**Kick-off: wheeled security patrol robot**

Guarding firms want an unmanned vehicle that patrols depots and car parks by day and night, shows guards what it sees and lets visitors talk to them. We plan 150 a year.

**Access.** It must pass an 800 mm gate with its wheels at any angle, and turn round in a 4 m lane without reversing. Limits are 1,350 mm long, 1,150 mm high and 150 kg empty.

**Driving.** It needs 7 km/h on the level and 10° slopes with 20 kg of extra equipment on its deck. It must hold on that slope without power. Loaded and standing, it needs 80 mm of ground clearance. Kerbs on the routes have ramps.

**Energy.** A patrol lasts 4 h. The system is 48 V, with at most 1,200 W of continuous draw. Existing docks touch two contacts at the tail, 70 mm apart and 290 mm above the ground, and give 20 A.

**Equipment to carry.**
- A rotating laser scanner, 103 mm across and 83 mm high, with a 1/4-20 thread and a view all round.
- Two 110 mm satellite antennas with 5/8-11 threads, for position and heading.
- A day camera and a thermal camera that aim together, all round without a limit and 40° up and down.
- An 8-inch touch screen, loudspeakers and a call button.

**Environment.** Rain and hose splash to IP44, and full sun at 35 °C.

**Safety.** People must be able to stop it from either side. Touching someone with its front or back must stop it. One person must be able to roll a dead robot away, but it must never be left free to roll.

**Service.** Battery and power electronics must come out without lifting off the upper body.

Processes and suppliers are open.

The designer's answer:

**What the patrol asks for**

The design mass is 150 kg: 130 kg estimated empty, plus 20 kg on the deck.
- Slope: 150 × 9.81 × sin 10° = 256 N, or 41 N m at wheels of 160 mm radius.
- Static wheel load: 150 × 9.81 / 4 = 368 N. I take three times that, 1,100 N, for potholes.

**1. Steer the front wheels instead of skidding**

Four fixed wheels would need no steering gear. To turn on the spot, though, they must scrub sideways: 0.7 × 1,471 N × 0.665 m / 2 = 342 N m. Over a 510 mm track that is about 107 N m per side, against 20 N m per side on the slope. It also wears tyres and spoils the distance count.

I choose steered front wheels on a 665 mm wheelbase. They reach 35° inside and 25° outside. The turning centre lies about 1.2 m from the robot's middle, so the bumper's tip sweeps √(1.50² + 0.90²) = 1.75 m.

**2. One motor that also holds the hill**

Two hub motors would need two brakes, two amplifiers and two hand releases. One 800 W servo with a 22:1 differential gearbox needs one of each.
- Torque: 2.55 × 22 × 0.93 = 52 N m rated, against 41. The gearbox bears 160 N m; the drive's peak is set at 150.
- Speed: 3,000 / 22 = 136 rpm, or 8.2 km/h.
- Holding: the spring-applied brake gives 8 × 22 = 176 N m, against the same 41. That is more than the gearbox's 160, but the tyres slip first, at 0.7 × 736 × 0.16 = 82. Its release lever springs back when let go.
- Half shafts: at 75 N m each, the 20 mm C45 section sees 48 MPa in torsion, before bending, the nut's preload and the keyseat's notch effect; fatigue is to be worked out.

**3. Springs that keep four tyres down**

Independent rear suspension would need jointed drive shafts. A rigid axle keeps motor, gearbox and brake in one unit, at the price of more unsprung mass. Four trailing links and a lateral rod guide it. In front, equal double wishbones leave room for steering. A 1,100 N blow bends the upper M12 rod end with 1,100 × 33 / 94 mm³ = 386 MPa, which its maker must confirm.

The front springs (36 N/mm, halfway along the wishbone) and rear springs (8 N/mm) give 8 to 9 N/mm at each wheel. Twenty kilograms on the deck lower it by about 6 mm.

**4. Steering force**

If a standing wheel can't roll, its 60 mm offset from the kingpin costs 0.7 × 368 × 0.06 = 15 N m, or about 31 for both and, through the linkage, 33 at full lock. A 200 W servo with a 50:1 reducer gives 0.64 × 50 × 0.9 = 29 N m continuously and more for a moment. The reducer is rated at 36 N m, so the amplifier is limited to that. As the grip is assumed, steering at a standstill is to be tested; if it stalls, the robot must roll to steer. Rolling wheels need less. Two bolts stop the crank at 32.5°, just past its 30.5° working range.

**5. A frame with two side drawers**

A folded monocoque would need large openings for service. I use welded 30 × 30 × 2 mm S235 tube with laser-cut brackets and a sheet tub. The rear dampers stand further in than the wheels, so a 1,100 N blow on one wheel puts 1,100 × 383 / 256 = 1,650 N on its damper. The rail's drilled section then sees 1,650 × 98 mm / 1,220 mm³ = 133 MPa, against a yield of 235; fatigue at the welds is still open.

Reaching the battery from above would mean lifting off the deck, so battery and power electronics leave sideways. The 20 kg battery stands at the bottom and slides out to the left. Above it, the aluminium power box rides out to the right on the tub's steel cover, once the side panels are off and its three plugs, its four screws and the battery leads' grommets are undone.

**6. A dry deck with the scanner on top**

The 4 mm aluminium deck plate stands on eight posts. With 200 N in its middle bay, and the fan and cable holes taken out, it sees 200 × 280 / 4 / 677 mm³ = 21 MPa, against a yield of about 160.

Extra equipment bolts to four M8 posts on this plate, two on each side, as the ABS skin isn't meant to carry it. They pass the skin in rubber grommets and end 6 mm above it, so that a base can reach out over the ring.

The scanner stands highest. With the cameras tilted fully up, their tallest point is at 913 mm and the scanner's window starts at 951 mm. The antennas stand 180 mm apart.

Computer, router and receiver give off 58 W. At half the fan's 64 m³/h, the air warms by 58 / (1.2 × 1,005 × 0.0089) = 5.4 K, before the sun's share. Inlet and outlet filters face down.

**7. Aiming the cameras**

Direct drive would need current or a brake to hold its aim. A single-start worm with a 60-tooth bronze wheel holds by itself. Half of a stepper's 0.42 N m gives 0.21 × 60 × 0.35 = 4.4 N m. Even 2 kg out of balance by 50 mm needs only 1 N m. Both shafts are hollow and run in pairs of 25 × 37 × 7 mm bearings. A slip ring makes the pan endless; pins stop the tilt at 47°.

**8. Stopping for people**

Two stop buttons sit on the ring's flanks. Pressure-sensitive edges cover both bumpers. They feed a two-channel safety relay, which removes motor torque, drops the contactor and lets the brake close.

**Making 150 a year**

- Frame: sawn tube and laser-cut plate, welded in a jig and painted. The holes that take the tub cover's screws are drilled after welding.
- Running gear: mostly turned and milled C45; hubs and uprights are zinc-plated with their fits masked, shafts and stub axles blackened. Wishbones are milled 6061; links are sawn and tapped hexagon bar.
- Band, ring, deck skin, plinth and console: vacuum-formed ABS, painted. Every wall leans, so that it leaves its mould.
- Hubcaps, pedestal, pods, antenna feet and camera cases: moulded ASA, which stands sunlight, with draft and even walls.
- Bezels, grilles and louvres: sintered PA12, which suits undercuts and small numbers.
- Bought: wheels, motors, gearboxes, brake, dampers, bearings, rod ends, battery, amplifiers, safety relay, sensors and boxed electronics.

**Cables**

Wiring runs along the frame and passes the deck plate and the tub's cover in grommets. Free loops follow the rear axle. Camera leads pass the slip ring and both hollow shafts, with a slack bow for the tilt. Above the deck, a short loop behind the scanner and the satellite antennas' leads beside their masts lie outside.

**Assembly**

1. Weld and paint the frame.
2. Build the rear axle on the bench and hang it on its links.
3. Fit the steering servo, then wishbones, uprights and tie rods; set the toe.
4. Slide in the battery, then the wired and closed power box.
5. Screw on lower panels and bumpers.
6. Build the deck with electronics, shells, scanner and cameras; lower it onto the frame and bolt it from below.
7. Fit wheels and hubcaps.

**Check against the brief**

| Target | Verdict |
|---|---|
| 800 mm gate | Met in width: 604 mm straight, about 704 at full lock. To be tested with the safety scanners it still needs |
| Turn in 4 m | Met: about 3.5 m |
| Length 1,350, height 1,150 mm | Met as drawn: 1,220 and 1,014 |
| 150 kg empty | To be tested: 130 estimated |
| 7 km/h | Met: 8.2 |
| 10° with 20 kg | Met at 150 kg: 52 against 41 + 5 N m, with 2% rolling resistance. At 170 kg it takes 46 + 5, so long climbs are to be tested |
| Hold without power | Met with both rear tyres gripping: 176 against 41 N m. Missed if one slips, until the front wheels have brakes |
| 80 mm clearance | Met: about 91 loaded, under the battery retainers' screws |
| 4 h patrol | To be tested: 1,920 Wh allows 480 W on average |
| 48 V, 1,200 W | To be tested: 7 km/h up the slope takes 256 × 1.94 / 0.93 = 534 W at the motor's shaft, before electrical losses |
| Dock | Met on spacing and height; reach to be tested, as the contacts lie 54 mm behind the rear edge. 20 A loads two 20 A fuses fully, so they must be sized anew |
| Scanner's view all round | Partly missed: raised cameras may hide low beams |
| Position and heading | To be tested: 180 mm is a short base for heading |
| Cameras | Aim met: endless pan, ±45° tilt. View partly missed: console, antennas and the scanner's pedestal stand in it straight ahead. Head and scanner must rise together, until the cameras look over console and antennas and past a slimmer pedestal; whether both fit under 1,150 mm is to be checked. For the buyer: may the pedestal then hide one camera's view at a time? |
| Screen, loudspeakers, call button | Met: all on the console |
| IP44, 35 °C in sun | To be tested, once the sealed power box's heat is worked out |
| Stop from either side | Met: a button on each flank |
| Stop on touch | Missed at speed: the edges' 12 mm chambers allow √(2 × 2.5 × 0.012) = 0.24 m/s, before any delay. Safety scanners must act first |
| Roll by hand | Missed: nobody can walk and push while holding the lever, 0.2 m above the ground; once it is let go, the brake closes. A push bar on the frame, folded away from cameras and scanner on patrol, needs a spring-return grip that frees all brakes; pushing and steering by hand are then to be tested |
| Side service | Battery met. Power box to be tried: its lid's screws pass 2.8 mm under the band, and the frame may be 2 mm off; if it rubs, it needs lower mounts |

**Weak spots**

- Only the rear wheels brake, so from full speed the robot needs about 1 m to stop at 2.5 m/s². The edges are a last resort, so the controller must never let it go faster than it can stop within the clear distance that scanner and probes report. Its flanks have no edges. Two safety-rated laser scanners, approved for outdoor use, must stop it before it reaches anyone on any side; their range must be worked out for downhill. They will slow it in gates, and with (800 − 704) / 2 = 48 mm a side at full lock may even stop it there, which is to be tested.
- The differential is open. If one rear wheel loses its grip, both drive and brake lose theirs. So the front wheels need spring-applied brakes that can hold the slope alone, even at the permitted 150 kg plus 20: 170 × 9.81 × sin 10° × 0.16 = 46 N m. They cost weight and the saving of a single brake, and their room inside the rims is to be checked.
- Nothing guards the scanner, so knocks reach it: six 8 mm posts round it would each shade about 8°, or 47° in all. The buyer must choose between shade and knocks. It must still stand higher, until its lowest beam clears the raised cameras.
- At full bump the tub comes 25 mm lower, its screws to 72 mm; a 10° crest takes 333 × tan 5° = 29 of that.

**Open points**

- The model below doesn't have these yet: front brakes, safety scanners, push bar, and the higher scanner and camera head with their slimmer pedestal.
- Release waits until the robot can't roll off or run into people, until one person can push it, the scanner sees all round and the cameras see ahead, and until the buyer has answered on the pedestal in their view and on the scanner's guard.

design.py (build123d, millimetres) builds the pieces and their assembly, and ends with product, the parts list, where each made piece names the folder of its shop programs. Its other words: bodies: what moves as one, the first standing still; joins: how the copies of a body hold; joints: a tree, each at 0 in the pose drawn; stops: copies that meet at the end of a range; loops: pins that close a linkage; couples: gears, screws, belts and cables; rolls: how it runs on the floor; springs: their two ends; cables: drawn only; order: each copy with the way it comes from, and how far; show: about six seconds of the product at work; along: threaded on before the wire is fixed; carries: the load of its use; yearly: how many are made in a year; spec: the ratings, loads, sizes and flows of such a product; drives: what moves each axis; tools: tool points with their payload. Part 1 of 6:

FILE: design.py
"""Four-wheeled security patrol robot: front Ackermann steering, driven rear axle, pan-tilt cameras and lidar."""

import contextlib
import functools
import math

from build123d import *


UP, DOWN, FORE, AFT, LEFT, RIGHT = (Vector(v) for v in ((0, 0, 1), (0, 0, -1), (1, 0, 0), (-1, 0, 0), (0, 1, 0), (0, -1, 0)))
SIDES = (1, -1)
SIDE_NAME = {1: "left", -1: "right"}
PITCH = {3: 0.5, 4: 0.7, 5: 0.8, 6: 1, 8: 1.25, 10: 1.5, 12: 1.75, 16: 2}  # ISO metric coarse
DRAFT, MOULD_WALL = 1, 2.5
INSIDE_R, SHUT_OFF = MOULD_WALL / 2, 3  # mouldings' inside corners, and the lean of edges where the mould's halves shut on each other
EDGE_BREAK = 0.3  # brushed onto the open cut edges of pieces that are too large for the tumbler
CLEAR = {3: 3.4, 4: 4.5, 5: 5.5, 6: 6.6, 8: 9, 10: 10.2, 12: 13}
CLINCH_HOLE, RIVET_NUT_HOLE = {3: 4.2, 4: 5.4, 5: 6.4}, 9
SEAT_PRESS, SMALL_SEAT_PRESS = 0.02, 0.005  # the bearings' outer rings: N7, and K7 for the 626

# Wheels
WHEELBASE, TRACK = 665, 510
FRONT_X, REAR_X = WHEELBASE / 2, -WHEELBASE / 2
TYRE_D, TYRE_W, RIM_D = 320, 90, 203  # 90/65-8
AXLE_Z = TYRE_D / 2
HUB_FACE_Y, HUB_FLANGE_D, HUB_FLANGE_T, HUB_PILOT_D, STUD_CIRCLE, RIM_DISC_T = 264, 124, 10, 56, 100, 4  # 4 x 100 wheel
CAP_D, CAP_Y, CAP_RISE, CAP_WALL, VALVE_HOLE_D, VALVE_R = 198, 295, 7, 2.5, 14, 58
CAP_FINGER_R, CAP_FINGER_W, CAP_FINGER_T, CAP_FINGER_L = 91, 16, 1.6, 16
CAP_BARB, CAP_BARB_BACK, CAP_LEAD, CAP_COLLAR_L, CAP_NOTCH = 0.6, 30, 0.7, 8, (12, 2)

# Frame of 30 x 30 x 2 tube
TUBE, TUBE_WALL, TUBE_R = 30, 2, 3
CLEARANCE = 100
RAIL_Y, RAIL_LOW, RAIL_REAR, RAIL_FRONT = 140, 420, -533.5, 580.5
RAIL_TOP, RAIL_Z, RAIL_IN, RAIL_OUT = RAIL_LOW + TUBE, RAIL_LOW + TUBE / 2, RAIL_Y - TUBE / 2, RAIL_Y + TUBE / 2
POST_X, END_POST_LOW = 125, 130
END_POST_X = {1: RAIL_FRONT - TUBE / 2, -1: RAIL_REAR + TUBE / 2}
CROSS_X = (END_POST_X[-1], REAR_X, -POST_X, POST_X, END_POST_X[1])
LUG_T, SLEEVE_D = 6, 14
TUB_HALF, TUB_T, TUB_Y, TUB_TOP, TUB_FLANGE = POST_X - TUBE / 2, 2, 283, 310, 25
TUB_MOUTH, SPLASH_TOP, BAY_SEAL_T = TUB_Y - 8, RAIL_LOW - 2, 12
TUB_FLOOR = CLEARANCE + TUB_T
TUB_DRAINS, TUB_DRAIN_D = [(60, -150), (60, 150)], 8
SIDE_SCREWS = [(x, z) for x in (-125, 125) for z in (135, 290)]
COVER_LIP, COVER_PLAY, COVER_SCREW_X, COVER_SCREW_Y = 16, 3, 92, 240  # the play on each side takes up the weldment's 2 mm
LEDGE, LEDGE_T, LEDGE_L, COVER_STOP = 25, 3, 530, 12
BATTERY_LEAD_X, BATTERY_LEAD_Y, BATTERY_LEAD_HOLE, BATTERY_LEAD_SLOT = {"plus": -38, "charge": -15, "data": 12, "minus": 38}, 264, 12, 8
BATTERY, BATTERY_RAIL, BATTERY_RAIL_T, BATTERY_RAIL_L = (200, 420, 190), 20, 3, 520
BATTERY_Z = TUB_FLOOR + BATTERY_RAIL_T
HANDLE, HANDLE_BAR, HANDLE_Z = (120, 40), 10, 95
RETAINER_W, RETAINER_T, RETAINER_FOOT, RETAINER_H, RETAINER_SCREW_Z, RETAINER_SCREWS = 70, 3, 36, 56, 42, [(-22, 24), (22, 24)]

# Front suspension and steering
KINGPIN_Y, PIVOT_Y, WISHBONE_Z, PIVOT_SPAN = 195, 55, (115, 235), 90
BULKHEAD_T, BULKHEAD_HALF, PIVOT_HOLE = 5, 72, 10.5
WISHBONE_W, WISHBONE_T, WISHBONE_NECK, DAMPER_ARM = 87.6, 22, 40, 70
BUSH_BORE, BUSH_D, BUSH_L, BUSH_FLANGE = 14, 16, 12, 22
ROD_END_D = 10  # bore in the ball (H7)
ROD_END_B = 14  # ball width
ROD_END_C = 10.5  # eye width
ROD_END_HEAD = 28  # eye diameter
ROD_END_BALL = 19.05  # ball diameter
ROD_END_H = {10: 48, 12: 54}  # ball's centre to the end of the stud, by thread; the wishbones' are M12, as they bend under the wheel load
ROD_END_NECK = 19  # ball's centre to the thread
ROD_END_OUT, LINK_AF, LINK_TAP = 33, 17, 19  # from the ball to the face that its stud enters
BALL_SPACER, ARM_SPACER, ARM_T, ARM_SCREW_X = 7, 14, 8, -26
UPRIGHT_W, UPRIGHT_T, STUB_SEAT_D = 32, 24, 22
UPRIGHT_LOW = WISHBONE_Z[0] + ROD_END_B / 2 + BALL_SPACER
ARM_Z = WISHBONE_Z[1] - ROD_END_B / 2 - ARM_SPACER - ARM_T
TIE_Z = ARM_Z - BALL_SPACER - ROD_END_B / 2
ARM_END, CRANK_X, CRANK_PIN, CRANK_T, STEER_RANGE = (-80, -12), 175, (77.5, 22), 15, 30.5
CRANK_HUB_R, CRANK_EYE_R = 19, 12
TIE_ROD = KINGPIN_Y + ARM_END[1] - CRANK_PIN[1]
SHELF_Z, SHELF_T, SHELF_HALF, SENSOR_SHELF_Z = 230, 6, 38, 176
STEER_STOP, LOCK_STOP_X, LOCK_STOP_D, LOCK_STOP_EAR = STEER_RANGE + 2, 35, 16, 18
REDUCER, REDUCER_L, REDUCER_PILOT, REDUCER_CIRCLE, REDUCER_SHAFT, STEER_RATIO = 60, 75, 50, 70, 14, 50  # size 60 planetary reducer
FRONT_HUB_L, FRONT_BARREL_D = 46, 54

# Rear axle
GEARBOX_HALF, GEARBOX_R, GEARBOX_CIRCLE, INPUT_OFFSET, INPUT_ANGLE, DRIVE_RATIO = 40, 56, 78, 110, 30, 22
INPUT_AT = Vector(REAR_X - INPUT_OFFSET * math.cos(math.radians(INPUT_ANGLE)), 0, AXLE_Z + INPUT_OFFSET * math.sin(math.radians(INPUT_ANGLE)))
LAYSHAFT_OFFSET, FINAL_RATIO = 61.4, 4.68
AXLE_TUBE_D, AXLE_FLANGE_D, AXLE_FLANGE_T, AXLE_BEARING_Y = 42, 100, 8, 222
O_RING, O_RING_GROOVE = (50, 2.5), (3.4, 1.9)  # bore and cord; width and depth: 24% squeeze, 76% fill
AXLE_SEAL_Y, SEAL_TRACK_D, SEAL_LEAD_D, SEAL_LEAD_L = AXLE_BEARING_Y - 12, 30, 27.3, 3.7  # lip seal 30 x 40 x 7 on a ground track; lead-in of 20 degrees to ISO 6194
LINK, LINK_Z, PANHARD, PANHARD_Z = 160, (117, 207), 200, 272
LINK_SIDE, LINK_SPACER = (-1, 1), (14, BALL_SPACER)  # the lower links hang inboard of their plates, clear of the tyres in full roll; the upper ones outboard, clear of the springs
LINK_Y = [RAIL_OUT + LUG_T / 2 + side * (LUG_T / 2 + spacer + ROD_END_B / 2) for side, spacer in zip(LINK_SIDE, LINK_SPACER)]
PANHARD_X = REAR_X - LUG_T / 2 - BALL_SPACER - ROD_END_B / 2
REAR_DAMPER_X, REAR_DAMPER_Z, DAMPER_SPACER = REAR_X + 50, 165, 20
REAR_DAMPER_Y = RAIL_OUT - DAMPER_SPACER - ROD_END_B / 2
# As drawn the springs carry the sprung 94 kg: 36 N/mm x 14 on half the wishbone in front, 8 N/mm x 27 behind.
DAMPER = {"front": dict(length=165, stroke=12, fitted=75, free=89, wire=6, coils=5), "rear": dict(length=230, stroke=25, fitted=120, free=147, wire=5, coils=10)}
DAMPER_D, DAMPER_EYE, SPRING_D, SPRING_FOOT, SEAT_T = 28, 24, 48, 28, 8

# Lower body
PANEL_T, PANEL_TOP, ARCH_R, NOSE_LOW, TAIL_LOW = 1.5, 399, 195, 185, 250  # the panels end under the band, and come off without it
PANEL_KNEES, PANEL_END_HALF, END_PANEL_HALF = (-343, 388), 198, 185
ARCH_LIFT = {1: 0, -1: 20}  # in roll the rigid axle lifts a wheel twice as far as its damper
END_SCREW_Z = {1: (230, 375), -1: (280, 375)}
LOUVRE_X, LOUVRE_Z, LOUVRE_L, LOUVRE_H, LOUVRE_D, LOUVRE_SCREW_X = 14, 354, 284, 46, 8, 136
LOUVRE_LAND = 1  # the blades' blunt edges
MARKER_Z, MARKER, MARKER_GROOVE = 156, (46, 18, 5), (3, 2)
PROBE_Y, PROBE_Z, PROBE_D = 92, 330, 22  # ultrasonic probes
SWITCH_AT, SOCKET_AT, RESET_AT, DOCK_Z, DOCK_PITCH, CONTACT_T = (45, 362), (-45, 362), (0, 362), 290, 70, 6  # on the tail
DOCK_T, DOCK_SCREW_X, TERMINAL_SLEEVE, TERMINAL_COLLAR, LUG_PALM_T, LUG_L, CONE_WASHER_T = 5, 18, (10, 12.5), (15, 5.5), 1, 15, 1.2
BUMPER_Z, BUMPER_H, BUMPER_T, EDGE_T, BUMPER_HALF, BUMPER_WING, BUMPER_SWEEP, BUMPER_R, BUMPER_STAY = 150, 35, 10, 28, 230, 62, 40, 20, 30
EDGE_RAIL, EDGE_RAIL_BACK, EDGE_RAIL_WALL, EDGE_RAIL_MOUTH, EDGE_PLAY, EDGE_R = (9, 25), 2, 1.5, 14, 0.2, 3  # the edges' C-rail
EDGE_CHAMBER, EDGE_WALL, EDGE_PLUG_L, EDGE_SCREW_Y, WING_SCREW_IN = (12, 26), 3, 6, (-200, -70, 70, 200), 13

# Shells. A plan lists the left side's corners from the tail; a tier is (inset, height, blend radius), hollow blends negative.
BAND_PLAN, BAND_CORNER, BAND_WALL = [(-541, 201), (-344, 290), (389, 290), (588, 203)], 22, 3
BAND_TIERS = [(-3, 400), (0, 455, 12), (40, 506, -6), (42, 540, 8)]
RING_PLAN, RING_CORNER, RING_WALL = [(-552, 180), (-351, 260), (392, 260), (578, 179)], 30, 3.5
RING_TIERS = [(0, 544), (1, 558, 9), (53, 599, 25)]
RING_OPENING, RING_OPENING_R = [(-468, 122), (-318, 186), (344, 186), (485, 126)], 16
RING_BOSS_X, RING_BOSS_Y, RING_BOSS_D = (-300, -90, 120, 330), 226, 20
DECK_PLATE_T, DECK_PLATE_INSET = 4, 51
BAND_TOP = BAND_TIERS[-1][1]
DECK_FLOOR = BAND_TOP - BAND_WALL
DECK_PLATE_Z = DECK_FLOOR - DECK_PLATE_T
DECK_POST_X, DECK_POST_D = (-420, -185, 185, 420), 22
DECK_Z, DECK_WALL, DECK_LAP = 595, 3, 12
SKIN_SCREWS = [(x, s * y) for x, y in ((-440, 117), (-150, 170), (100, 170), (395, 149)) for s in SIDES]  # into standoffs that set the squeeze of the skin's seal
SKIN_STANDOFF_H = DECK_Z - DECK_WALL - DECK_FLOOR
EQUIPMENT_AT, EQUIPMENT_POST_D, EQUIPMENT_HOLE = [(x, s * 168) for x in (-90, 50) for s in SIDES], 16, 22  # outside the cameras' sweep
EQUIPMENT_POST_H = DECK_Z + 6 - DECK_FLOOR  # lifts the equipment's base over the ring
BAY_DRAINS, BAY_DRAIN_THREAD = [(-230, -165), (260, 165)], 10  # inside that seal
AIR_INLET, AIR_OUTLET, AIR_HOLE = (40, 0), (452, 0), 76  # in the deck plate: over the sheltered room behind the louvres, and ahead of the computer
FAN, FAN_T, FAN_PITCH, FAN_FLANGE, FAN_HUB, FAN_STRUT, FAN_BLADES = 80, 25, 71.5, 4, 35, 3, 7
FILTER, FILTER_FLANGE, FILTER_WALL, FILTER_MAT = 83, 3, 1.5, (78, 8)
GUTTER, DRAIN_X, DRAIN_D = 11, (-230, 230), 6  # between the deck skin and the band
PODIUM_HATCH, PLINTH_HOLE, PLINTH_LIFT = (104, 110, 10, -392), 54, 1  # under the plinth
PAN_STANDOFF_H = (50, 30)  # under and over the pan plate
PODIUM_Z, PLINTH_WALL, PLINTH_LOW = DECK_FLOOR + sum(PAN_STANDOFF_H) + 6 + DECK_WALL, 2.6, 612
PLINTH_PLAN, PLINTH_CORNER = [(-460, 88), (-335, 160), (-265, 160), (-144, 88)], 34
TURRET_D, TURRET_H, TURRET_SLOPE, TURRET_R = 128, 9, 6, 4  # the round step under the camera head
STROBE, STROBE_X, STROBE_Z, STROBE_HOLE = (114, 17, 9), (-57, 74), 522, 6.5
HEADLAMP_PLAN, HEADLAMP_Z, HEADLAMP_T, HEADLAMP_DIMPLE = [(364, 254), (397, 304), (478, 254), (465, 218)], (450, 493), 3, (18, 10, 0.8)
GLUE_LINE = 0.1  # under the lamp's lens
# Each LED's bracket on the band: x, z and swing. The first aims 5 down and 3 outward, at the road 5 m ahead; the second 14 down and 12 outward
HEADLAMP_LEDS, LED_D, LED_L = [(400, 474, 21), (427, 474, 34)], 12, 10
LED_BRACKET, LED_BRACKET_T, LED_TAB, LED_BEND, LED_HIGH, LED_LEAD_X = (24, 14), 1.5, 17, 73, 10, 8
SINK_SPIGOT, SINK_PROUD, SINK_COLLAR, SINK_CORE, SINK_BORE = 12, 1, (20, 2), 10, 4  # each LED's heat sink behind the band
SINK_D, SINK_FINS, SINK_FIN_T, SINK_GAP = 26, 6, 1.5, 3.5
STOP_X, STOP_Z = 226, 578
WIRE_HOLES, WIRE_HOLE_D = [(262, 224), (262, -224), (524, 0)], 8  # to the stop buttons and the microphone
CONSOLE_Z, CONSOLE_WALL, CONSOLE_R = 785, 2.5, 10
CONSOLE_SIDE, CONSOLE_BACK = [(150, DECK_Z), (107, CONSOLE_Z)], [(48, DECK_Z), (66, CONSOLE_Z)]
CONSOLE_SLOPE, CONSOLE_NOSE, CONSOLE_CHEEK = [(342, CONSOLE_Z), (464, 674)], 476, [(335, 150), (476, 112)]
SCREEN, BEZEL, BEZEL_T, BEZEL_SCREWS = (180, 120, 6), (202, 142), 9, [(x, y) for x in (-95.5, 95.5) for y in (-45, 45)]
GASKET_T, GASKET_SQUEEZED, GASKET_W = 1.5, 1, 8
TAPE_T, TAPE_SQUEEZED = 3, 2
RIM_SEAL_T, RIM_SEAL_SQUEEZED = 6, 4  # under the trimmed rims of skin and console, which may be 1 off
CONSOLE_BOSS_X, CONSOLE_BOSS_Y = 440, 68
GRILLE = [(80, 745), (80, 739), (226, 737), (232, 708), (220, 646), (274, 630), (320, 676), (288, 728), (250, 745)]
SPEAKER_AT, GRILLE_T, CALL_BUTTON = (268, 684), 3, (-33, 650)

# Lidar and antennas
LIDAR_X, LIDAR_Z, LIDAR_D, LIDAR_H, LIDAR_PLATE, LIDAR_PLATE_T = 159, 915, 103, 83, (152, 136), 5
LIDAR_FOOT_D, LIDAR_FOOT_H = 100, 16  # lifts the beams further over the cameras
MAST_POSTS, MAST_POST_D = [(x, y) for x in (-56, 56) for y in (-48, 48)], 20
POD, POD_X, POD_Z, POD_PITCH, POD_WINDOW = (126, 72, 56), 0, 856, 12, (56, 18, 8)
SIDE_CAMERA, POD_LEAD_HOLE, LIDAR_LEAD_HOLE = (56, 24, 20), 16, 20  # the holes pass the leads' plugs
SIDE_CAMERA_DIP, SIDE_CAMERA_SUNK, SIDE_NOSES, SIDE_NOSE_L = 10, 8, [(-16, 7), (0, 14), (16, 7)], 9.5  # place and diameter of its lens and two lamps
CAMERA_SEAT, CAMERA_SEAT_PLAY = (70, 44, 11), 0.2
RISER_D, RISER_BORE = 12, 7
GNSS_X, GNSS_Y, GNSS_TOP, GNSS_D, GNSS_H, GNSS_MAST_D, FOOT_D = -23, 90, 772, 110, 36, 30, 128
COAX_R, COAX_HOLE, COAX_D, COAX_BOSS = 34, 16, 3, (28, 46)  # the TNC socket lies beside the thread, and its plug passes the holes below it
ROD_X, ROD_Y, ROD_D, ROD_L = (151, 211), -172, 14, 225
ROD_HOLE, ROD_PLATE = 12.5, (100, 28, 3)  # under the skin

# Pan-tilt
PAN_X, TILT_X, TILT_Z, HEAD_X, HEAD, HEAD_TOP = -275, -260, 772, -250, (170, 102, 160), 818
HEAD_LOW = HEAD_TOP - HEAD[2]
HEAD_WALL, HEAD_FLOOR, HEAD_R, CHEEK_T = 4, 8, 10, 6
CHEEK_GASKET_T, CHEEK_GASKET_SQUEEZED, WAVE_GAP = 1, 0.8, 1.2
HEAD_SCREWS = [(x, z) for x in (-77, 77) for z in (-72, 72)]
PAN_PLATE_TOP, PAN_STANDOFFS = DECK_FLOOR + PAN_STANDOFF_H[0] + CHEEK_T, [(x, y) for x in (-40, 40) for y in (-67, 67)]
SHAFT_D, SHAFT_BORE, COLLAR_D = 25, 17, 28.5
HOUSING_D, HOUSING_FLANGE_D, HOUSING_CIRCLE, HOUSING_SUNK, PAN_HOUSING_H = 46, 66, 57, 13, 50
SPIGOT_PLAY, SPINDLE_TAIL, DRIVER_W, DRIVER_SLOT, DRIVER_Z = 0.02, 6, 4, 4.2, 4  # the spindle's tail has a slot that turns the slip ring
SLIP_RING_D, SLIP_RING_L, SLIP_RING_FLANGE, SLIP_RING_CIRCLE, SLIP_ROTOR_D = 22, 42, (44.5, 2), 35, 14
TILT_RANGE, TILT_STOP, STOP_PIN, STOP_PIN_R, STOP_PIN_Z, STOP_PIN_ANGLE = 45, 47, (6, 24), 29, -31, 45
SHAFT_HUB_D, SHAFT_HUB_L, SHAFT_HUB_CIRCLE = 46, 14, 36
MODULE, TEETH, WORM_D, BACKLASH, WHEEL_W, WHEEL_HUB_L, WORM_HALF = 1, 60, 16, 0.06, 10, 12, 10  # 0.11 degree of play
WORM_HELIX = math.degrees(math.asin(MODULE / WORM_D))
WHEEL_R = MODULE * TEETH / 2 / math.cos(math.radians(WORM_HELIX))
WORM_CENTRES, WORM_DROP = WHEEL_R + WORM_D / 2, HOUSING_SUNK - CHEEK_T + WHEEL_HUB_L + WHEEL_W / 2
STEPPER_S = 42.3  # side of the square flange
STEPPER_L = 40  # body length behind the flange's face
STEPPER_P = 31  # pitch of the four screw holes
STEPPER_HOLE = 3  # screw hole: thread's diameter (NEMA 8 to 17, tapped) or through hole (23, 34)
STEPPER_DEEP = 4.5  # depth of the screw hole
STEPPER_PILOT = 22  # centring boss's diameter
STEPPER_PH = 2  # centring boss's height
STEPPER_D = 5  # shaft diameter
STEPPER_SL = 24  # shaft's length from the flange's face
STEPPER_FLAT = 4.5  # from the flat, or the keyway's floor, to the shaft's far side; equal to D if round
STEPPER_CUT = 5  # width of the flat or keyway
STEPPER_CL = 15  # length of the flat or keyway from the shaft's end
STEPPER_FRONT = 8  # front end cap's thickness
STEPPER_REAR = 9  # rear end cap's thickness
STEPPER_CH = 4.5  # chamfer of the four corners
STEPPER_HEAD = 0  # room cut in the corners for screw heads, radius; 0 if the holes are tapped
STEPPER_WIRE = 1.2  # lead's outer diameter
MOTOR_FACE, THRUST_FACE, CARRIER_SCREWS, HALL_R, MAGNET_R = 36, 27, [(-21, 4), (11, 4)], 39, 24
CARRIER_DOWELS, CARRIER_DOWEL, CARRIER_SLOT_L = [(-24, -5), (15, -5)], (5, 12), 7  # they set the centre distance within 0.03
HOME = {"pan": 0, "tilt": -TILT_RANGE}  # how far each Hall switch is turned: the pan is endless, and the tilt finds its home at the upper end
CAMERA_Y, CAMERA_NOSE, CAMERA_TAIL, HOOD_HALF, HOOD_TOP, HOOD_R = 105, -137, 135, 45, 40, 22
CAMERA_HALF, CAMERA_LOW, CAMERA_TOP, CAMERA_WALL, BODY_TAIL, BODY_DRAFT = 41.5, -40, 36.5, 2.5, 125, 0.6
BODY_CORNERS, BODY_TAIL_R = (10, 19), 7  # toward the head and away from it
SPIGOT_L, SPIGOT_GAP, SPIGOT_WALL, SPIGOT_SCREWS, BEZEL_SEAL_AT = 16, 0.2, 4.5, [(5.5, -12), (5.5, 14)], 14  # the bezel's spigot, from the body's mouth
BEZEL_L, LENS_D, LENS_HOOD_D, LENS_HOOD_L, OPTIC_Z = 14, 40, 58, 30, 4
CAMERA_BLOCK_L = (86, 97)  # thermal and zoom
CRADLE_T, CRADLE_Z, CAMERA_SCREW_X, HOOD_RIB_X, HOOD_RIB_Y = 2.5, -24, (-95, -50), (-100, 70), 14
TILT_HUB_Y = HEAD[1] / 2 + 5
HUB_SEAT_Y = TILT_HUB_Y + SHAFT_HUB_L + CHEEK_GASKET_SQUEEZED - CAMERA_Y
CRADLE_Y = HUB_SEAT_Y + CAMERA_WALL

# Electrics
BOX, BOX_Y, BOX_T, BOX_FLANGE = (204, 496, 61), -27, 2, 18  # low enough to be drawn out under the band
MOUNT_H, BOX_MOUNTS = 20, [(x, y) for x in (-72, 72) for y in (-175, 187)]
BOX_Z = TUB_TOP + MOUNT_H
BOX_FLOOR, BOX_TOP = BOX_Z + BOX_T, BOX_Z + BOX[2]
LID_Z, LID_SKIRT, LID_PLAY, LID_SEAL_W = BOX_TOP + TAPE_SQUEEZED, 18, 1, 14  # its underside
LID_SCREW_X, LID_SCREW_IN, DECK_GROMMET = (-85, 0, 85), 7, (-120, 0)
BOX_WALL_Y = BOX_Y + BOX[1] / 2 - BOX_FLANGE  # the inside of the wall that carries the sockets
CONNECTOR_X, CONNECTOR_Z, CONNECTOR_D, CONNECTOR_OUT, CONNECTOR_UP = {"Power": -62, "Drive": 0, "Signal": 62}, BOX_FLOOR + 29, 36, 38, 22
BOARD, BOARD_HOLES, STANDOFF_H = (100, 70), [(x, y) for x in (-45, 45) for y in (-30, 30)], 8
BOARD_AT = {"Fuse board": (-42, 144, BOX_FLOOR), "Controller board": (-42, -219, BOX_FLOOR), "Pan-tilt board": (-405, 0, DECK_FLOOR)}
PLUGS = {  # where each connector stands on its board
    "Fuse board": {"in": (-25, 24), "24 V": (-10, -24), "12 V": (15, -24), "precharge": (33, -24), "coil": (33, 27)},
    "Controller board": {"supply": (-30, 27), "computer": (-12, 27), "drives": (6, 27), "safety": (24, 27), "lamps": (-24, -27), "probes": (3, -27), "angle": (27, -27), "battery": (38, 12), "charge": (38, -8)},
    "Pan-tilt board": {"supply": (-28, 27), "tilt home": (-5, 27), "tilt motor": (25, 27), "pan home": (-5, -27), "pan motor": (25, -27)},
}
UNITS = {  # place of the base, and the case's size
    "Drive amplifier": ((0, 31, BOX_FLOOR), (150, 90, 32)), "Steering amplifier": ((0, -53, BOX_FLOOR), (120, 70, 28)),
    "Converter 24 V": ((-48, -129, BOX_FLOOR), (70, 74, 30)), "Converter 12 V": ((48, -129, BOX_FLOOR), (70, 74, 30)),
    "Contactor": ((58, 132, BOX_FLOOR), (52, 44, 36)), "Safety relay": ((55, -219, BOX_FLOOR), (60, 70, 34)),
    "Charge guard": ((48, 93, BOX_FLOOR), (70, 26, 20)), "Fuse block": ((-48, 93, BOX_FLOOR), (70, 26, 20)), "Branch fuse": ((58, 168, BOX_FLOOR), (52, 24, 20)),
    "Computer": ((330, 0, DECK_FLOOR), (140, 130, 40)), "Router": ((159, -108, DECK_FLOOR), (96, 44, 24)),
    "Satellite receiver": ((330, 98, DECK_FLOOR), (70, 56, 20)), "Audio amplifier": ((159, 108, DECK_FLOOR), (80, 44, 22)),
}
UNIT_EAR = 6


# Features


def at(point, axis=UP, across=None):
    """A place whose z lies along axis."""
    return Location(Plane(origin=point, x_dir=across, z_dir=axis))


def on_circle(d, count, first=45):
    return [(d / 2 * math.cos(math.radians(first + k * 360 / count)), d / 2 * math.sin(math.radians(first + k * 360 / count))) for k in range(count)]


def spots(points, z=0, axis=UP):
    return [at((x, y, z), axis) for x, y in points]


def block(x0, x1, y0, y1, z0, z1, mode=Mode.ADD):
    with Locations(((x0 + x1) / 2, (y0 + y1) / 2, (z0 + z1) / 2)):
        Box(abs(x1 - x0), abs(y1 - y0), abs(z1 - z0), mode=mode)


def boss(places, d, length):
    with Locations(*places):
        Cylinder(d / 2, length, align=(Align.CENTER, Align.CENTER, Align.MIN))


def drill(places, d, depth):
    with Locations(*places):
        Cylinder(d / 2, depth, align=(Align.CENTER, Align.CENTER, Align.MAX), mode=Mode.SUBTRACT)


def drafted(places, d, length, mode=Mode.ADD):
    """A moulded boss or pin that narrows from d."""
    with Locations(*places):
        Cone(d / 2, d / 2 - length * math.tan(math.radians(DRAFT)), length, align=(Align.CENTER, Align.CENTER, Align.MIN), mode=mode)


def tap_blind(places, d, depth):
    """A thread, and its core drilled three pitches deeper."""
    drill(places, d, depth)
    drill(places, round(d - PITCH[d], 1), depth + 3 * PITCH[d])


def face_of(corners, radius=0):
    """A polygon whose corners (x, y) or (x, y, r) are rounded."""
    area = sum(a[0] * b[1] - a[1] * b[0] for a, b in zip(corners, corners[1:] + corners[:1]))
    with BuildSketch() as sketch:
        Polygon(*[c[:2] for c in (corners if area > 0 else corners[::-1])], align=None)
        for x, y, *own in corners:
            if r := own[0] if own else radius:
                fillet(sketch.vertices().sort_by_distance((x, y, 0))[0], r)
    return sketch.sketch


def hull_of(*circles):
    """The outline round circles (x, y, r), listed anticlockwise."""
    normals = [math.atan2(b[1] - a[1], b[0] - a[0]) - math.acos((a[2] - b[2]) / math.dist(a[:2], b[:2])) for a, b in zip(circles, circles[1:] + circles[:1])]
    rim = lambda c, angle: (c[0] + c[2] * math.cos(angle), c[1] + c[2] * math.sin(angle))
    with BuildSketch() as sketch:
        with BuildLine():
            for k, circle in enumerate(circles):
                come, go = normals[k - 1], normals[k]
                ThreePointArc(rim(circle, come), rim(circle, come + (go - come) % math.tau / 2), rim(circle, go))
                Line(rim(circle, go), rim(circles[(k + 1) % len(circles)], go))
        make_face()
    return sketch.sketch


def rectangle(length, width, radius=0, x=0, y=0):
    return face_of([(x + i * length / 2, y + j * width / 2) for i, j in ((-1, -1), (1, -1), (1, 1), (-1, 1))], radius)


def prism(sketch, length, plane=Plane.XY, mode=Mode.ADD):
    extrude(plane * sketch, length, dir=plane.z_dir, mode=mode)


def broken(profile):
    """The corners of a half section (r, z), with a chamfer where a third number gives one."""
    corners = []
    for before, (r, z, *size), after in zip(profile[-1:] + profile, profile, profile[1:] + profile[:1]):
        for other in (before, after) if size else ():
            share = size[0] / math.dist((r, z), other[:2])
            corners.append((r + (other[0] - r) * share, z + (other[1] - z) * share))
        corners += [] if size else [(r, z)]
    return corners


def turn(profile, mode=Mode.ADD):
    revolve(Plane.XZ * face_of(broken(profile)), Axis.Z, mode=mode)


def inset(corners, by):
    """An anticlockwise polygon with every side moved in."""
    moved = []
    for a, b, c in zip(corners[-1:] + corners, corners, corners[1:] + corners[:1]):
        u, v = (Vector(b) - Vector(a)).normalized(), (Vector(c) - Vector(b)).normalized()
        shift = Vector(-u.Y - v.Y, u.X + v.X) * (by / (1 + u.dot(v)))
        moved.append((b[0] + shift.X, b[1] + shift.Y))
    return moved


def strip(line, t, radius):
    """The section of a bent sheet that lies to the left of line, with this inside radius."""
    ahead = lambda a, b: (2 * a[0] - b[0], 2 * a[1] - b[1])
    other = inset([ahead(line[0], line[1]), *line, ahead(line[-1], line[-2])], t)[1:-1]
    left = [(Vector(b) - Vector(a)).cross(Vector(c) - Vector(b)).Z > 0 for a, b, c in zip(line, line[1:], line[2:])]
    near = [0, *(radius + t * turns for turns in left), 0]
    far = [0, *(radius + t * (not turns) for turns in left), 0]
    return face_of([(*p, r) for p, r in zip(line, near)] + [(*p, r) for p, r in zip(other, far)][::-1])


def both_sides(side):
    return [(x, -y) for x, y in side] + side[::-1]


def tiered(plan, tiers, corner, wall=0):
    """A shell's solid, lofted through its tiers; with wall, the room inside it."""
    line = [(-tier[0], tier[1]) for tier in tiers]
    below = (2 * line[0][0] - line[1][0], 2 * line[0][1] - line[1][1])
    moved = inset([below, *line, (line[-1][0] - 50, line[-1][1])], wall)[1:-1]
    (a, low), (b, high) = moved[:2]
    moved[0] = (a + (b - a) * (line[0][1] - low) / (high - low), line[0][1])
    with BuildPart() as solid:
        loft([Plane.XY.offset(z) * face_of(inset(plan, -out), corner - wall) for out, z in moved], ruled=True)
        for (_, z), tier in zip(moved[1:], tiers[1:]):
            fillet([e for e in solid.edges() if abs((e @ 0).Z - z) + abs((e @ 1).Z - z) < 0.01], abs(tier[2] - wall))
    return solid.part


def on_tier(plan, tiers, side, share, z):
    """The place at height z on a shell's facet, so far along this side of its plan; z points out of the shell."""
    (a, low, *_), (b, high, *_) = next(pair for pair in zip(tiers, tiers[1:]) if pair[1][1] > z)
    start, end = Vector(plan[side]), Vector(plan[(side + 1) % len(plan)])
    along = (end - start).normalized()
    out = along.cross(UP)
    return at(start + along * share - out * (a + (b - a) * (z - low) / (high - low)) + UP * z, out * (high - low) + UP * (b - a), along)


def on_flank(plan, tiers, s, x, z):
    """The same on the long facet of the left or right side."""
    return on_tier(both_sides(plan), tiers, 5 if s > 0 else 1, plan[2][0] - x if s > 0 else x - plan[1][0], z)


def on_front_corner(s, x, z):
    """The same on the band's front corner facet."""
    knee, nose = BAND_PLAN[2:]
    length = math.dist(knee, nose)
    share = (x - knee[0]) * length / (nose[0] - knee[0])
    return on_tier(both_sides(BAND_PLAN), BAND_TIERS, 4 if s > 0 else 2, length - share if s > 0 else share, z)


def break_edges(edges, size=EDGE_BREAK):
    """With size 0 they stay as they are cut."""
    if size:
        chamfer(edges, size)


def handed(part, s):
    return part if s > 0 else mirror(part, Plane.XZ)


def box_tube(length):
    prism(rectangle(TUBE, TUBE, TUBE_R), length)
    prism(rectangle(TUBE - 2 * TUBE_WALL, TUBE - 2 * TUBE_WALL, TUBE_R - TUBE_WALL), length, mode=Mode.SUBTRACT)


def keyway(bore, width, depth, z0, z1):
    """DIN 6885 keyway in a hub, toward +x."""
    block(0, bore / 2 + depth, -width / 2, width / 2, z0, z1, Mode.SUBTRACT)


# Frame. Tubes lie along z; plates that stand across the robot have y along their x and z along their y.


def make_rail():
    with BuildPart() as rail:
        box_tube(RAIL_FRONT - RAIL_REAR)
        drill([at((0, TUBE / 2, x - RAIL_REAR), LEFT) for x in DECK_POST_X], SLEEVE_D + 0.2, TUBE)
    return rail.part


def make_cross_member():
    with BuildPart() as member:
        box_tube(2 * RAIL_IN)
        drill([at((TUBE / 2, 0, RAIL_IN), FORE)], 4.5, TUBE_WALL)  # vent for welding
    return member.part


def make_centre_post():
    with BuildPart() as post:
        box_tube(RAIL_LOW - CLEARANCE)
        break_edges(post.faces().sort_by(Axis.Z)[0].edges())
    return post.part


def make_end_post(end):
    with BuildPart() as post:
        box_tube(RAIL_LOW - END_POST_LOW)
        drill([at((TUBE / 2, 0, BUMPER_Z - END_POST_LOW), FORE)], SLEEVE_D + 0.2, TUBE)
        drill([at((TUBE / 2, 0, z - END_POST_LOW), FORE) for z in END_SCREW_Z[end]], RIVET_NUT_HOLE, TUBE_WALL)
    return post.part


def make_sleeve():
    """Welded through a tube, so that a screw can't crush it."""
    return turned([(CLEAR[8] / 2, 0), (SLEEVE_D / 2, 0), (SLEEVE_D / 2, TUBE), (CLEAR[8] / 2, TUBE)])


def make_keel():
    """It runs on to a cross member between the front posts, and takes a knock on the bumper back into the tub's floor."""
    with BuildPart() as keel:
        box_tube(RAIL_FRONT - TUB_HALF)
        break_edges(keel.faces().sort_by(Axis.Z)[-1].edges())
    return keel.part


def make_bulkhead(edge=EDGE_BREAK):
    eye_z, notch = WISHBONE_Z[1] + DAMPER["front"]["length"], TUBE / 2 + 0.2
    side = [(notch, CLEARANCE + TUBE, 0), (notch, CLEARANCE, 0), (BULKHEAD_HALF, CLEARANCE, 12), (BULKHEAD_HALF, 320, 40), (RAIL_OUT - 6, 385, 12), (RAIL_OUT - 6, RAIL_LOW, 0)]
    with BuildPart() as bulkhead:
        prism(face_of(side + [(-y, z, r) for y, z, r in side[::-1]]), BULKHEAD_T)
        prism(face_of([(-42, 270), (42, 270), (42, 340), (80, 392), (-80, 392), (-42, 340)], 10), BULKHEAD_T, mode=Mode.SUBTRACT)
        prism(rectangle(60, 55, 10, y=180), BULKHEAD_T, mode=Mode.SUBTRACT)
        break_edges(bulkhead.faces().filter_by(Plane.XY).edges(), edge)
        drill(spots([(s * y, z) for s in SIDES for y, z in [(PIVOT_Y, z) for z in WISHBONE_Z] + [(PIVOT_Y + DAMPER_ARM, eye_z)]], BULKHEAD_T), PIVOT_HOLE, BULKHEAD_T)
    return bulkhead.part


def make_link_bracket():
    x, back = REAR_X + LINK, -POST_X + 6
    with BuildPart() as bracket:
        prism(face_of([(x - 16, LINK_Z[0] - 16, 14), (back, LINK_Z[0] - 11, 3), (back, LINK_Z[1] + 34, 3), (x - 16, LINK_Z[1] + 12, 14)]), LUG_T)
        drill(spots([(x, z) for z in LINK_Z], LUG_T), CLEAR[10], LUG_T)
    return bracket.part


def hanger(reach, root, foot):
    """A lug from a root of this width down to an M10 eye at the origin."""
    prism(face_of([(-foot, -16, 12), (foot, -16, 12), (root / 2, reach, 0), (-root / 2, reach, 0)]), LUG_T)
    drill(spots([(0, 0)], LUG_T), CLEAR[10], LUG_T)


def make_damper_lug():
    with BuildPart() as lug:
        hanger(RAIL_TOP - 6 - REAR_DAMPER_Z - DAMPER["rear"]["length"], 60, 15)
    return lug.part


def make_lateral_hanger():
    with BuildPart() as lug:
        hanger(RAIL_LOW - PANHARD_Z, 2 * (RAIL_IN - PANHARD / 2) - 2, 16)
    return lug.part


CRANK_FLANK = math.atan2(*CRANK_PIN[::-1]) - math.asin((CRANK_HUB_R - CRANK_EYE_R) / math.hypot(*CRANK_PIN)) + math.radians(STEER_STOP)  # its direction at full lock
LOCK_STOP_Y = LOCK_STOP_X * math.tan(CRANK_FLANK) + (CRANK_HUB_R + LOCK_STOP_D / 2) / math.cos(CRANK_FLANK)
LOCK_STOPS = [(LOCK_STOP_X, s * LOCK_STOP_Y) for s in SIDES]


def make_steering_shelf():
    """Its two ears carry the bolts whose heads stop the crank."""
    back, front, ear = TUB_HALF - CRANK_X, FRONT_X - PIVOT_SPAN / 2 - BULKHEAD_T - CRANK_X, LOCK_STOP_EAR
    side = [(back, SHELF_HALF, 0), (LOCK_STOP_X - ear, SHELF_HALF, 8), (LOCK_STOP_X - ear, LOCK_STOP_Y + ear, 12), (LOCK_STOP_X + ear, LOCK_STOP_Y + ear, 12), (LOCK_STOP_X + ear, SHELF_HALF, 8), (front, SHELF_HALF, 0)]
    with BuildPart() as shelf:
        prism(face_of(side + [(x, -y, r) for x, y, r in side[::-1]]), SHELF_T)
        drill(spots(LOCK_STOPS, SHELF_T), CLEAR[10], SHELF_T)
        drill(spots([(0, 0)], SHELF_T), REDUCER_PILOT + 0.2, SHELF_T)
        drill(spots(on_circle(REDUCER_CIRCLE, 4), SHELF_T), 5, SHELF_T)
    return shelf.part


def make_sensor_shelf():
    with BuildPart() as shelf:
        prism(face_of([(TUB_HALF - CRANK_X, -22, 0), (16, -22, 6), (16, 22, 6), (TUB_HALF - CRANK_X, 22, 0)]), SHELF_T)
        drill(spots([(0, -15), (0, 15)], SHELF_T), 4, SHELF_T)
    return shelf.part


FLANGE_SCREWS = [at((x, s * TUB_Y, z), LEFT * s) for x, z in SIDE_SCREWS if x > 0 for s in SIDES]
FLOOR_SCREWS = spots([(x, s * (BATTERY[1] / 2 + y)) for x, y in RETAINER_SCREWS if x > 0 for s in SIDES], TUB_FLOOR)
TUB_INSIDE, COVER_Z, COVER_STOP_Y = TUB_HALF - TUB_T, TUB_TOP - TUB_T, LEDGE_L / 2 - COVER_STOP
COVER_HALF = TUB_INSIDE - COVER_PLAY
BATTERY_LEADS = [(x, BATTERY_LEAD_Y) for x in BATTERY_LEAD_X.values()]
COVER_SCREWS = spots([(e * COVER_SCREW_X, s * COVER_SCREW_Y) for e in SIDES for s in SIDES], COVER_Z, DOWN)


def make_tub_half():
    """Half the floor and one wall, with two flanges for the side panels. The wall runs on up to keep the wheels' spray off the electronics."""
    flange_low = CLEARANCE + 16
    with BuildPart() as tub:
        prism(strip([(0, CLEARANCE), (TUB_HALF, CLEARANCE), (TUB_HALF, SPLASH_TOP)], TUB_T, TUB_T), 2 * TUB_MOUTH, Plane.XZ.offset(-TUB_MOUTH))
        wall = strip([(TUB_HALF + TUB_FLANGE, -TUB_Y + TUB_T), (TUB_HALF, -TUB_Y + TUB_T), (TUB_HALF, TUB_Y - TUB_T), (TUB_HALF + TUB_FLANGE, TUB_Y - TUB_T)], TUB_T, TUB_T)
        prism(wall, TUB_TOP - flange_low, Plane.XY.offset(flange_low))
        drill(FLANGE_SCREWS + FLOOR_SCREWS, CLINCH_HOLE[5], TUB_T)
        drill(spots(TUB_DRAINS, TUB_FLOOR), TUB_DRAIN_D, TUB_T)
    return tub.part


def make_tub_cover():
    """It is the power box's drawer: it slides on the ledges until its two notches meet their stops. Its slots let go of the battery's leads."""
    half, lip = COVER_HALF, COVER_Z + COVER_LIP
    with BuildPart() as cover:
        prism(strip([(-half, lip), (-half, COVER_Z), (half, COVER_Z), (half, lip)], TUB_T, TUB_T), 2 * TUB_MOUTH, Plane.XZ.offset(-TUB_MOUTH))
        for e in SIDES:
            block(e * (half - COVER_STOP), e * half, COVER_STOP_Y, TUB_MOUTH, COVER_Z, lip, Mode.SUBTRACT)
        drill(COVER_SCREWS, CLINCH_HOLE[5], TUB_T)
        drill(spots(BOX_MOUNTS, TUB_TOP), CLEAR[6], TUB_T)
        drill(spots(BATTERY_LEADS, TUB_TOP), BATTERY_LEAD_HOLE, TUB_T)
        for x, y in BATTERY_LEADS:
            block(x - BATTERY_LEAD_SLOT / 2, x + BATTERY_LEAD_SLOT / 2, y, TUB_MOUTH, COVER_Z, TUB_TOP, Mode.SUBTRACT)
    return cover.part


def angle_bar(leg, t, length):
    prism(face_of([(0, 0), (leg, 0), (leg, t), (t, t), (t, leg), (0, leg)]), length)


def make_cover_ledge():
    """Welded along the tub's wall. Its holes are drilled after welding, so that they meet the cover's nuts."""
    with BuildPart() as ledge:
        angle_bar(LEDGE, LEDGE_T, LEDGE_L)
        drill([at((TUB_INSIDE - COVER_SCREW_X, 0, LEDGE_L / 2 + s * COVER_SCREW_Y), RIGHT) for s in SIDES], CLEAR[5], LEDGE_T)
    return ledge.part


def make_cover_stop():
    with BuildPart() as stop:
        prism(rectangle(COVER_STOP, COVER_STOP), COVER_LIP)
    return stop.part


def make_battery_rail():
    with BuildPart() as rail:
        angle_bar(BATTERY_RAIL, BATTERY_RAIL_T, BATTERY_RAIL_L)
    return rail.part


def make_battery_retainer():
    with BuildPart() as retainer:
        prism(strip([(0, RETAINER_H), (0, 0), (RETAINER_FOOT, 0)], RETAINER_T, RETAINER_T), RETAINER_W, Plane.YZ.offset(-RETAINER_W / 2))
        drill(spots(RETAINER_SCREWS, RETAINER_T), CLEAR[5], RETAINER_T)
        drill([at((0, RETAINER_T, RETAINER_SCREW_Z), LEFT)], CLEAR[6], RETAINER_T)
    return retainer.part


# Front suspension and steering

WISHBONE_NOSE = KINGPIN_Y - PIVOT_Y - ROD_END_OUT
WISHBONE_SIDE = [(WISHBONE_W / 2, -12, 2), (WISHBONE_W / 2, 14, 6), (WISHBONE_NECK / 2, 54, 12), (WISHBONE_NECK / 2, 84, 8), (11, WISHBONE_NOSE, 2)]
WISHBONE_WINDOW = [(27, 14, 6), (ROD_END_B / 2 + 0.05, 48, 10), (ROD_END_B / 2 + 0.05, DAMPER_ARM + 14, 6)]


def make_wishbone():
    whole = lambda side: face_of(side + [(-x, y, r) for x, y, r in side[::-1]])
    low = Plane.XY.offset(-WISHBONE_T / 2)
    with BuildPart() as wishbone:
        prism(whole(WISHBONE_SIDE), WISHBONE_T, low)
        prism(whole(WISHBONE_WINDOW), WISHBONE_T, low, Mode.SUBTRACT)
        drill([at((WISHBONE_W / 2, 0, 0), FORE)], BUSH_D, WISHBONE_W)
        drill([at((WISHBONE_NECK / 2, DAMPER_ARM, 0), FORE)], CLEAR[10], WISHBONE_NECK)
        drill([at((0, WISHBONE_NOSE, 0), LEFT)], 12, WISHBONE_NOSE - DAMPER_ARM)
    return wishbone.part


PIVOT_SLEEVE = [(5.1, 0), (BUSH_BORE / 2 - 0.02, 0, 0.5), (BUSH_BORE / 2 - 0.02, PIVOT_SPAN, 0.5), (5.1, PIVOT_SPAN)]


def turned(profile):
    with BuildPart() as piece:
        turn(profile)
    return piece.part


def make_pivot_sleeve():
    return turned(PIVOT_SLEEVE)


def make_upright():
    """It lies flat: x runs fore and aft, y up from the axle, z along the stub axle."""
    low, top, half = UPRIGHT_LOW - AXLE_Z, ARM_Z - AXLE_Z, UPRIGHT_W / 2
    with BuildPart() as upright:
        prism(face_of([(-half, low, 3), (half, low, 3), (half, top, 3), (ARM_SCREW_X - 10, top, 3), (ARM_SCREW_X - 10, top - 16, 3), (-half, top - 16, 8)]), UPRIGHT_T, Plane.XY.offset(-UPRIGHT_T / 2))
        drill(spots([(0, 0)], UPRIGHT_T / 2), STUB_SEAT_D, UPRIGHT_T)
        drill([at((0, low, 0), RIGHT)], 10, -low)
        tap_blind([at((0, top, 0), LEFT)], 10, 18)
        drill([at((ARM_SCREW_X - 2, top, 0), LEFT)], 8, 17)
    return upright.part


def make_steering_arm():
    with BuildPart() as arm:
        prism(hull_of((0, 0, 14), (*ARM_END, 13)), ARM_T)
        drill(spots([(0, 0), ARM_END], ARM_T), CLEAR[10], ARM_T)
        drill(spots([(ARM_SCREW_X - 2, 0)], ARM_T), 8.2, ARM_T)
    return arm.part


CRANK_KEY, HUB_KEY = (5, 2.3), (6, 2.8)  # DIN 6885: width and depth in the hub
CRANK_SCREW = at((0, 0, CRANK_T / 2), (*on_circle(2, 1, -120)[0], 0))

def make_crank():
    x, y = CRANK_PIN
    with BuildPart() as crank:
        prism(hull_of((0, 0, CRANK_HUB_R), (x, -y, CRANK_EYE_R), (x, y, CRANK_EYE_R)), CRANK_T)
        drill(spots([(0, 0)], CRANK_T), REDUCER_SHAFT, CRANK_T)
        keyway(REDUCER_SHAFT, *CRANK_KEY, 0, CRANK_T)
        drill(spots([(x, -y), (x, y)], CRANK_T), 10, CRANK_T)
        drill([CRANK_SCREW * Pos(0, 0, CRANK_HUB_R)], 6, CRANK_HUB_R)
    return crank.part


def make_link(centres):
    length = centres - 2 * ROD_END_OUT
    with BuildPart() as link:
        prism(face_of(on_circle(LINK_AF / math.cos(math.pi / 6), 6, 0)), length)
        tap_blind([at((0, 0, length)), at((0, 0, 0), DOWN)], 10, LINK_TAP)
    return link.part


M16_RELIEF, M16_END_L = (13.2, 3.5), 26.5


def nut_end(z):
    """An M16 end beyond a 20 mm seat that stops at z."""
    d, wide = M16_RELIEF
    return [(10, z, 0.5), (d / 2, z), (d / 2, z + wide), (8, z + wide), (8, z + M16_END_L, 1.3), (0, z + M16_END_L)]


HUB_NOSE, SEAT_PAST = 6, 0.5  # the 20 mm seat runs right through the outer bearing or the rear hub
HUB_WASHER_D, HUB_WASHER_T, HUB_WASHER_BORE, HUB_WASHER_RECESS = 27, 5, 16.5, (20.3, 1.5)
HUB_WASHER = [(HUB_WASHER_RECESS[0] / 2, 0), (HUB_WASHER_D / 2, 0, 0.3), (HUB_WASHER_D / 2, HUB_WASHER_T, 0.5), (HUB_WASHER_BORE / 2, HUB_WASHER_T), *[(d / 2, HUB_WASHER_RECESS[1]) for d in (HUB_WASHER_BORE, HUB_WASHER_RECESS[0])]]
HALF_SHAFT_END = HUB_FACE_Y + HUB_NOSE + SEAT_PAST
STUB_END = HALF_SHAFT_END - KINGPIN_Y
STUB_AXLE = [(0, -UPRIGHT_T / 2 - 6), (14, -UPRIGHT_T / 2 - 6, 1), (14, -UPRIGHT_T / 2), (STUB_SEAT_D / 2 + 0.02, -UPRIGHT_T / 2), (STUB_SEAT_D / 2 + 0.02, UPRIGHT_T / 2 - 1, 0.5), (10, UPRIGHT_T / 2 - 1), *nut_end(STUB_END)]
HUB_FLANGE = [(HUB_FLANGE_D / 2, -HUB_FLANGE_T, 1), (HUB_FLANGE_D / 2, 0, 1), (HUB_PILOT_D / 2, 0), (HUB_PILOT_D / 2, HUB_NOSE, 1)]
HUB_SEAT = (42 - SEAT_PRESS) / 2  # bearing 6004
FRONT_HUB = [(HUB_SEAT, -FRONT_HUB_L, 0.5), (FRONT_BARREL_D / 2, -FRONT_HUB_L, 1), (FRONT_BARREL_D / 2, -HUB_FLANGE_T), *HUB_FLANGE, (HUB_SEAT, HUB_NOSE, 0.5), (HUB_SEAT, HUB_NOSE - 12), (18.5, HUB_NOSE - 12), (18.5, 12 - FRONT_HUB_L), (HUB_SEAT, 12 - FRONT_HUB_L)]
REAR_HUB_LOW = AXLE_BEARING_Y + 14 - HUB_FACE_Y
REAR_HUB = [(10, REAR_HUB_LOW, 0.5), (14, REAR_HUB_LOW), (14, REAR_HUB_LOW + 3), (19, REAR_HUB_LOW + 8), (19, -HUB_FLANGE_T), *HUB_FLANGE, (10, HUB_NOSE, 0.5)]


def make_stub_axle():
    return turned(STUB_AXLE)


def make_hub_washer():
    """Hardened. It spreads the nut's 25 kN over the whole face of the inner ring or hub; its recess centres it on the seat's end and clears that by 1."""
    return turned(HUB_WASHER)


def make_front_hub():
    with BuildPart() as hub:
        turn(FRONT_HUB)
        drill(spots(on_circle(STUD_CIRCLE, 4)), 10, HUB_FLANGE_T)
    return hub.part


def make_rear_hub():
    with BuildPart() as hub:
        turn(REAR_HUB)
        drill(spots(on_circle(STUD_CIRCLE, 4)), 10, HUB_FLANGE_T)
        keyway(20, *HUB_KEY, REAR_HUB_LOW, HUB_NOSE)
    return hub.part


SPRING_SEAT = [(DAMPER_D / 2, -3), (17.5, -3, 0.5), (17.5, 0), (25, 0, 0.5), (25, SEAT_T, 0.5), (DAMPER_D / 2, SEAT_T)]


def make_spring_seat():
    with BuildPart() as seat:
        turn(SPRING_SEAT)
        drill([at((x, y, SEAT_T / 2), (x, y, 0)) for x, y in on_circle(50, 4, 0)], 4.5, 5)  # for a pin spanner
    return seat.part


def make_spring(end):
    size = DAMPER[end]
    return turned([(SPRING_D / 2 - size["wire"], 0), (SPRING_D / 2, 0), (SPRING_D / 2, size["fitted"]), (SPRING_D / 2 - size["wire"], size["fitted"])])


# Rear axle; z of the turned pieces is the distance from the robot's middle.

AXLE_END = AXLE_BEARING_Y + 19
CIRCLIP_GROOVE = (49.5, AXLE_BEARING_Y + 14, AXLE_BEARING_Y + 15.85)  # DIN 472 47 x 1.75: diameter, from, to
AXLE_TUBE = [(16, GEARBOX_HALF - 5), (AXLE_TUBE_D / 2, GEARBOX_HALF - 5, 0.7), (AXLE_TUBE_D / 2, AXLE_BEARING_Y - 24), (29, AXLE_BEARING_Y - 16), (29, AXLE_END, 1), (23.5, AXLE_END, 0.5),
             (23.5, CIRCLIP_GROOVE[2]), *[(CIRCLIP_GROOVE[0] / 2, z) for z in CIRCLIP_GROOVE[:0:-1]], (23.5, CIRCLIP_GROOVE[1]), (23.5, AXLE_BEARING_Y), (20, AXLE_BEARING_Y, 0.5), (20, AXLE_SEAL_Y), (16, AXLE_SEAL_Y)]
SEAL_TRACK = (AXLE_SEAL_Y - 5, AXLE_BEARING_Y - SEAL_LEAD_L)
HALF_SHAFT = [(0, 10), (9.98, 10, 1), (9.98, GEARBOX_HALF), (12.5, GEARBOX_HALF + 6), (12.5, SEAL_TRACK[0] - 5), *[(SEAL_TRACK_D / 2, z) for z in SEAL_TRACK],
              (SEAL_LEAD_D / 2, AXLE_BEARING_Y), (10, AXLE_BEARING_Y), *nut_end(HALF_SHAFT_END)]
KEY, KEY_L, KEY_SUNK, KEY_Y = 6, 20, 3.5, (25, HUB_FACE_Y - 12)  # DIN 6885 A 6 x 6 x 20


def make_axle_tube():
    return turned(AXLE_TUBE)


def keyseat(z):
    with BuildSketch(Plane.YZ.offset(10 - KEY_SUNK)) as seat:
        with Locations((0, z)):
            SlotOverall(KEY_L, KEY, rotation=90)
    return seat.sketch


def make_half_shaft():
    with BuildPart() as shaft:
        turn(HALF_SHAFT)
        for z in KEY_Y:
            extrude(keyseat(z), KEY, dir=FORE, mode=Mode.SUBTRACT)
    return shaft.part


def make_axle_flange():
    """Its lower face and the O-ring's groove are milled after welding, square to the tube's bearing seat."""
    r, (wide, deep) = O_RING[0] / 2, O_RING_GROOVE
    with BuildPart() as flange:
        boss(spots([(0, 0)]), AXLE_FLANGE_D, AXLE_FLANGE_T)
        drill(spots([(0, 0)], AXLE_FLANGE_T), AXLE_TUBE_D + 0.2, AXLE_FLANGE_T)
        drill(spots(on_circle(GEARBOX_CIRCLE, 4), AXLE_FLANGE_T), CLEAR[8], AXLE_FLANGE_T)
        turn([(r, 0), (r + wide, 0), (r + wide, deep), (r, deep)], Mode.SUBTRACT)
    return flange.part


def make_axle_plate():
    eyes = [(0, LINK_Z[0] - AXLE_Z), (REAR_DAMPER_X - REAR_X, REAR_DAMPER_Z - AXLE_Z), (0, LINK_Z[1] - AXLE_Z)]
    with BuildPart() as plate:
        prism(hull_of(*[(*eye, 15) for eye in eyes], (0, 0, 31)), LUG_T)
        drill(spots([(0, 0)], LUG_T), AXLE_TUBE_D + 0.2, LUG_T)
        drill(spots(eyes, LUG_T), CLEAR[10], LUG_T)
    return plate.part


def make_lateral_lug():
    with BuildPart() as lug:
        hanger(PANHARD_Z - AXLE_Z - AXLE_TUBE_D / 2, 50, 15)
    return lug.part


CAP_INSIDE = [(CAP_D / 2 - CAP_WALL, 0), (CAP_D / 2 - CAP_WALL - 0.1, 2), (CAP_D / 2 - 11.4, CAP_RISE - CAP_WALL, 5.5), (0, CAP_RISE - CAP_WALL)]


def pry_notch():
    with BuildPart() as notch:
        prism(Rot(0, 0, 45) * rectangle(6, CAP_NOTCH[0], x=CAP_D / 2 - 2), CAP_NOTCH[1])
    return notch.part


def valve_well():
    with BuildPart() as well:
        drafted(spots([(VALVE_R, 0)], CAP_RISE, DOWN), VALVE_HOLE_D, CAP_RISE + CAP_COLLAR_L)
    return well.part
